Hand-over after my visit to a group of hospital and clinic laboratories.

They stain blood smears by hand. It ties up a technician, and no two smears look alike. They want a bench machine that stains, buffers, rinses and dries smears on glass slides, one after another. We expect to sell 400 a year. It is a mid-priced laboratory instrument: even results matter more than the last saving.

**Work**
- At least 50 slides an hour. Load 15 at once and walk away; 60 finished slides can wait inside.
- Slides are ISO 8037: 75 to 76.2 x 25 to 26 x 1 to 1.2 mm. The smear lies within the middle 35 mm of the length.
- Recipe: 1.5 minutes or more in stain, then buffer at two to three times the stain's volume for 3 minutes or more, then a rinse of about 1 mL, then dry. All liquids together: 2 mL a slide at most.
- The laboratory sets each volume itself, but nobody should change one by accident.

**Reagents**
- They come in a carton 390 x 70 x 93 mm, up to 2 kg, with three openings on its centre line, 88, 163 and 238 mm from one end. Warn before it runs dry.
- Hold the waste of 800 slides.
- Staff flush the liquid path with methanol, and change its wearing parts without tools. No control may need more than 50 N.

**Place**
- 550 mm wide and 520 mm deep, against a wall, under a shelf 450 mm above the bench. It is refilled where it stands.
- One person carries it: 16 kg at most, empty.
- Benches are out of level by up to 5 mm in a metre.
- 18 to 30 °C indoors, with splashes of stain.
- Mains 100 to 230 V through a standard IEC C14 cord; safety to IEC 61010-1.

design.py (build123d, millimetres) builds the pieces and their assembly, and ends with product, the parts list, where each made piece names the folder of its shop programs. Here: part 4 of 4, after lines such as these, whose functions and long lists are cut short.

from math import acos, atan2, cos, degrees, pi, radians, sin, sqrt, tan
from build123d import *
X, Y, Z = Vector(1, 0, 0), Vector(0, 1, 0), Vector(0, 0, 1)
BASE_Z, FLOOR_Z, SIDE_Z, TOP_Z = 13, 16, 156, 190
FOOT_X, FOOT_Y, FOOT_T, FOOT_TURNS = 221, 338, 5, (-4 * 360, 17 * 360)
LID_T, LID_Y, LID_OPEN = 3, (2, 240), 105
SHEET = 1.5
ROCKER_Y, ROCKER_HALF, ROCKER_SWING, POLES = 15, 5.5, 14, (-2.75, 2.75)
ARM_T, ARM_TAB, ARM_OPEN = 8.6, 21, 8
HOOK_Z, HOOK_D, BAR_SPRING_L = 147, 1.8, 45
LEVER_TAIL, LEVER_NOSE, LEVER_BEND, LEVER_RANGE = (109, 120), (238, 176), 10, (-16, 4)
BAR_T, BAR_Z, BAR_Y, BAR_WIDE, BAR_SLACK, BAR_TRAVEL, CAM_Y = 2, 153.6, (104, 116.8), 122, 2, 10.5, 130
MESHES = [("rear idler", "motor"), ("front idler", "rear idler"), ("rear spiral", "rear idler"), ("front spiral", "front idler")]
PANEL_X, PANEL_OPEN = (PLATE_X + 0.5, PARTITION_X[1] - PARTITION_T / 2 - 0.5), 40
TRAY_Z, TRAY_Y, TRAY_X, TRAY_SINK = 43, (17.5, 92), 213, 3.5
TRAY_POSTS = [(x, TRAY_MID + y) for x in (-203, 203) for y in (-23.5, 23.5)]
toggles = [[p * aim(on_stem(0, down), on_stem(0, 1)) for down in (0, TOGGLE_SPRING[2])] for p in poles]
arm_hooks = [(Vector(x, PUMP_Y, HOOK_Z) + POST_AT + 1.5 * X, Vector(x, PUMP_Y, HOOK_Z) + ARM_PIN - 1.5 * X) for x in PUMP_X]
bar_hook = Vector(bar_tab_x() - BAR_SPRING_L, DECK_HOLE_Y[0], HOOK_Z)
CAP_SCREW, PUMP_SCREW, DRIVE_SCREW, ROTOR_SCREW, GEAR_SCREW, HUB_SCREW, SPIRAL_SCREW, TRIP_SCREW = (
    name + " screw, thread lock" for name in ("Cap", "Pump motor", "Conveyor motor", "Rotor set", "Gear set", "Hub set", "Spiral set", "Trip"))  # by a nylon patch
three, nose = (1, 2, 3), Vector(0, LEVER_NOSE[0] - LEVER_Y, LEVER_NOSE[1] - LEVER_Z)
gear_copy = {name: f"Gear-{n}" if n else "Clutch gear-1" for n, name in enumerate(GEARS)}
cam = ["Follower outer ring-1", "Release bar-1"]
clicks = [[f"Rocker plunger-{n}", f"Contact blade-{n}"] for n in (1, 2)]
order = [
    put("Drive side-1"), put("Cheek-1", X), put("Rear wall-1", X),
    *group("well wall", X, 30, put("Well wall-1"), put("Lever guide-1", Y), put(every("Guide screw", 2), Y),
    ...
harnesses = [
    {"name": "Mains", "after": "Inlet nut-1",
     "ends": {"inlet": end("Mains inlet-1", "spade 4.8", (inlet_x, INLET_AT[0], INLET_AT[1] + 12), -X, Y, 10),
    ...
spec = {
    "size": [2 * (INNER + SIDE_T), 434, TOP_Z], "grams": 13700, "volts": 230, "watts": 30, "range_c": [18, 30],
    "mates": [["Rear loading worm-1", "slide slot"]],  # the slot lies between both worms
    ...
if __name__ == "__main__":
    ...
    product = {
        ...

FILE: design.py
        "stops": [{"joint": name, "at": at, "between": pair} for name, at, *pair in (
            ("lid", 0, "Lid-1", "Board cover-1"), ("lid", LID_OPEN, "Lid leaf-1", "Fixed leaf-1"),
            *[("lever", end, "Lever-1", "Lever guide-1") for end in LEVER_RANGE],
            *[(f"arm {n}", end, f"Arm pin-{n}", "Deck-1") for n in three for end in (0, ARM_OPEN)],
            *[("bar", end, "Release bar-1", "Post-1") for end in (0, BAR_TRAVEL)],
            ("panel", 0, "Volume panel-1", "Magnet-1"), ("panel", PANEL_OPEN, "Volume panel-1", "Stop screw-1"),
            ("tray", 0, "Pack tray-1", "Tray screw-1"), ("tray", TRAY_SINK, "Pack tray-1", "Tray stop-1"),
            *[(f"foot {n}", FOOT_TURNS[0], f"Levelling foot-{n}", f"Foot nut-{n}") for n in (1, 2)],
            ("rocker", 0, "Rocker-1", "Mains inlet-1"), ("rocker", ROCKER_SWING, "Rocker plunger-1", "Fixed contact-1"),
            ("tank", 0, "Waste tank-1", "Partition-2"), ("drawer", 0, "Slide drawer-1", "Partition-1"))],
        "couples": [{"follows": gear, "drive": driver, "ratio": -1, "between": [gear_copy[gear], gear_copy[driver]]} for gear, driver in MESHES],
        "followers": [{"joint": "slide", "between": ["Slide-1", "Rear conveyor screw-1"], "pushed": True},
                      {"joint": "next slide", "between": ["Slide-2", "Rear loading worm-1"], "pushed": True},
                      {"joint": "bar", "between": cam[::-1], "toward": -1},
                      *[{"joint": f"arm {n}", "between": [f"Arm pin-{n}", "Release bar-1"], "toward": -1} for n in three],
                      *[{"joint": f"finger {n}", "between": [f"Trip wire-{n}", "Slide-1"], "toward": -1} for n in three],
                      *[{"joint": f"toggle {n}", "between": pair, "toward": -1} for n, pair in enumerate(clicks, 1)],
                      {"joint": "prime switch", "between": ["Plunger-1", "Lever-1"], "toward": -1},
                      {"joint": "pack switch", "between": ["Plunger-2", f"{TRIP_SCREW}-1"], "toward": -1}],
        "bends": [[f"Pump tube-{n}", f"Pump arm-{n}"] for n in three],
        "springs": [*[{"copy": f"Arm spring-{n}", "from": ["frame", list(a)], "to": [f"arm {n}", list(b)]} for n, (a, b) in zip(three, arm_hooks)],
                    {"copy": "Bar spring-1", "from": ["frame", list(bar_hook)], "to": ["bar", list(bar_hook + BAR_SPRING_L * X)]},
                    *[{"copy": f"Rocker spring-{n}", "from": ["rocker", list(a.position)], "to": [f"toggle {n}", list(b.position)]} for n, (a, b) in enumerate(toggles, 1)],
                    *[{"copy": f"Tray spring-{n + 1}", "from": ["frame", [x, y, FLOOR_Z]], "to": ["tray", [x, y, TRAY_Z - SHEET]]} for n, (x, y) in enumerate(TRAY_POSTS)]],
        "order": order,
        "harnesses": harnesses,
        "spec": spec,
        "show": [{"move": {"lid": LID_OPEN, "rocker": ROCKER_SWING}, "seconds": 1}, {"light": True, "seconds": 0.3},
                 {"move": {"lever": LEVER_RANGE[1], "pump 1": 360, "pump 2": 360, "pump 3": 360}, "seconds": 1},
                 {"move": {"lever": 0, "panel": PANEL_OPEN}, "seconds": 0.6},
                 {"move": {"motor": 2880, "pump 1": 500, "pump 2": 710, "pump 3": 1220}, "seconds": 3, "steady": True},
                 {"move": {"drawer": 90}, "seconds": 0.8}],
    }
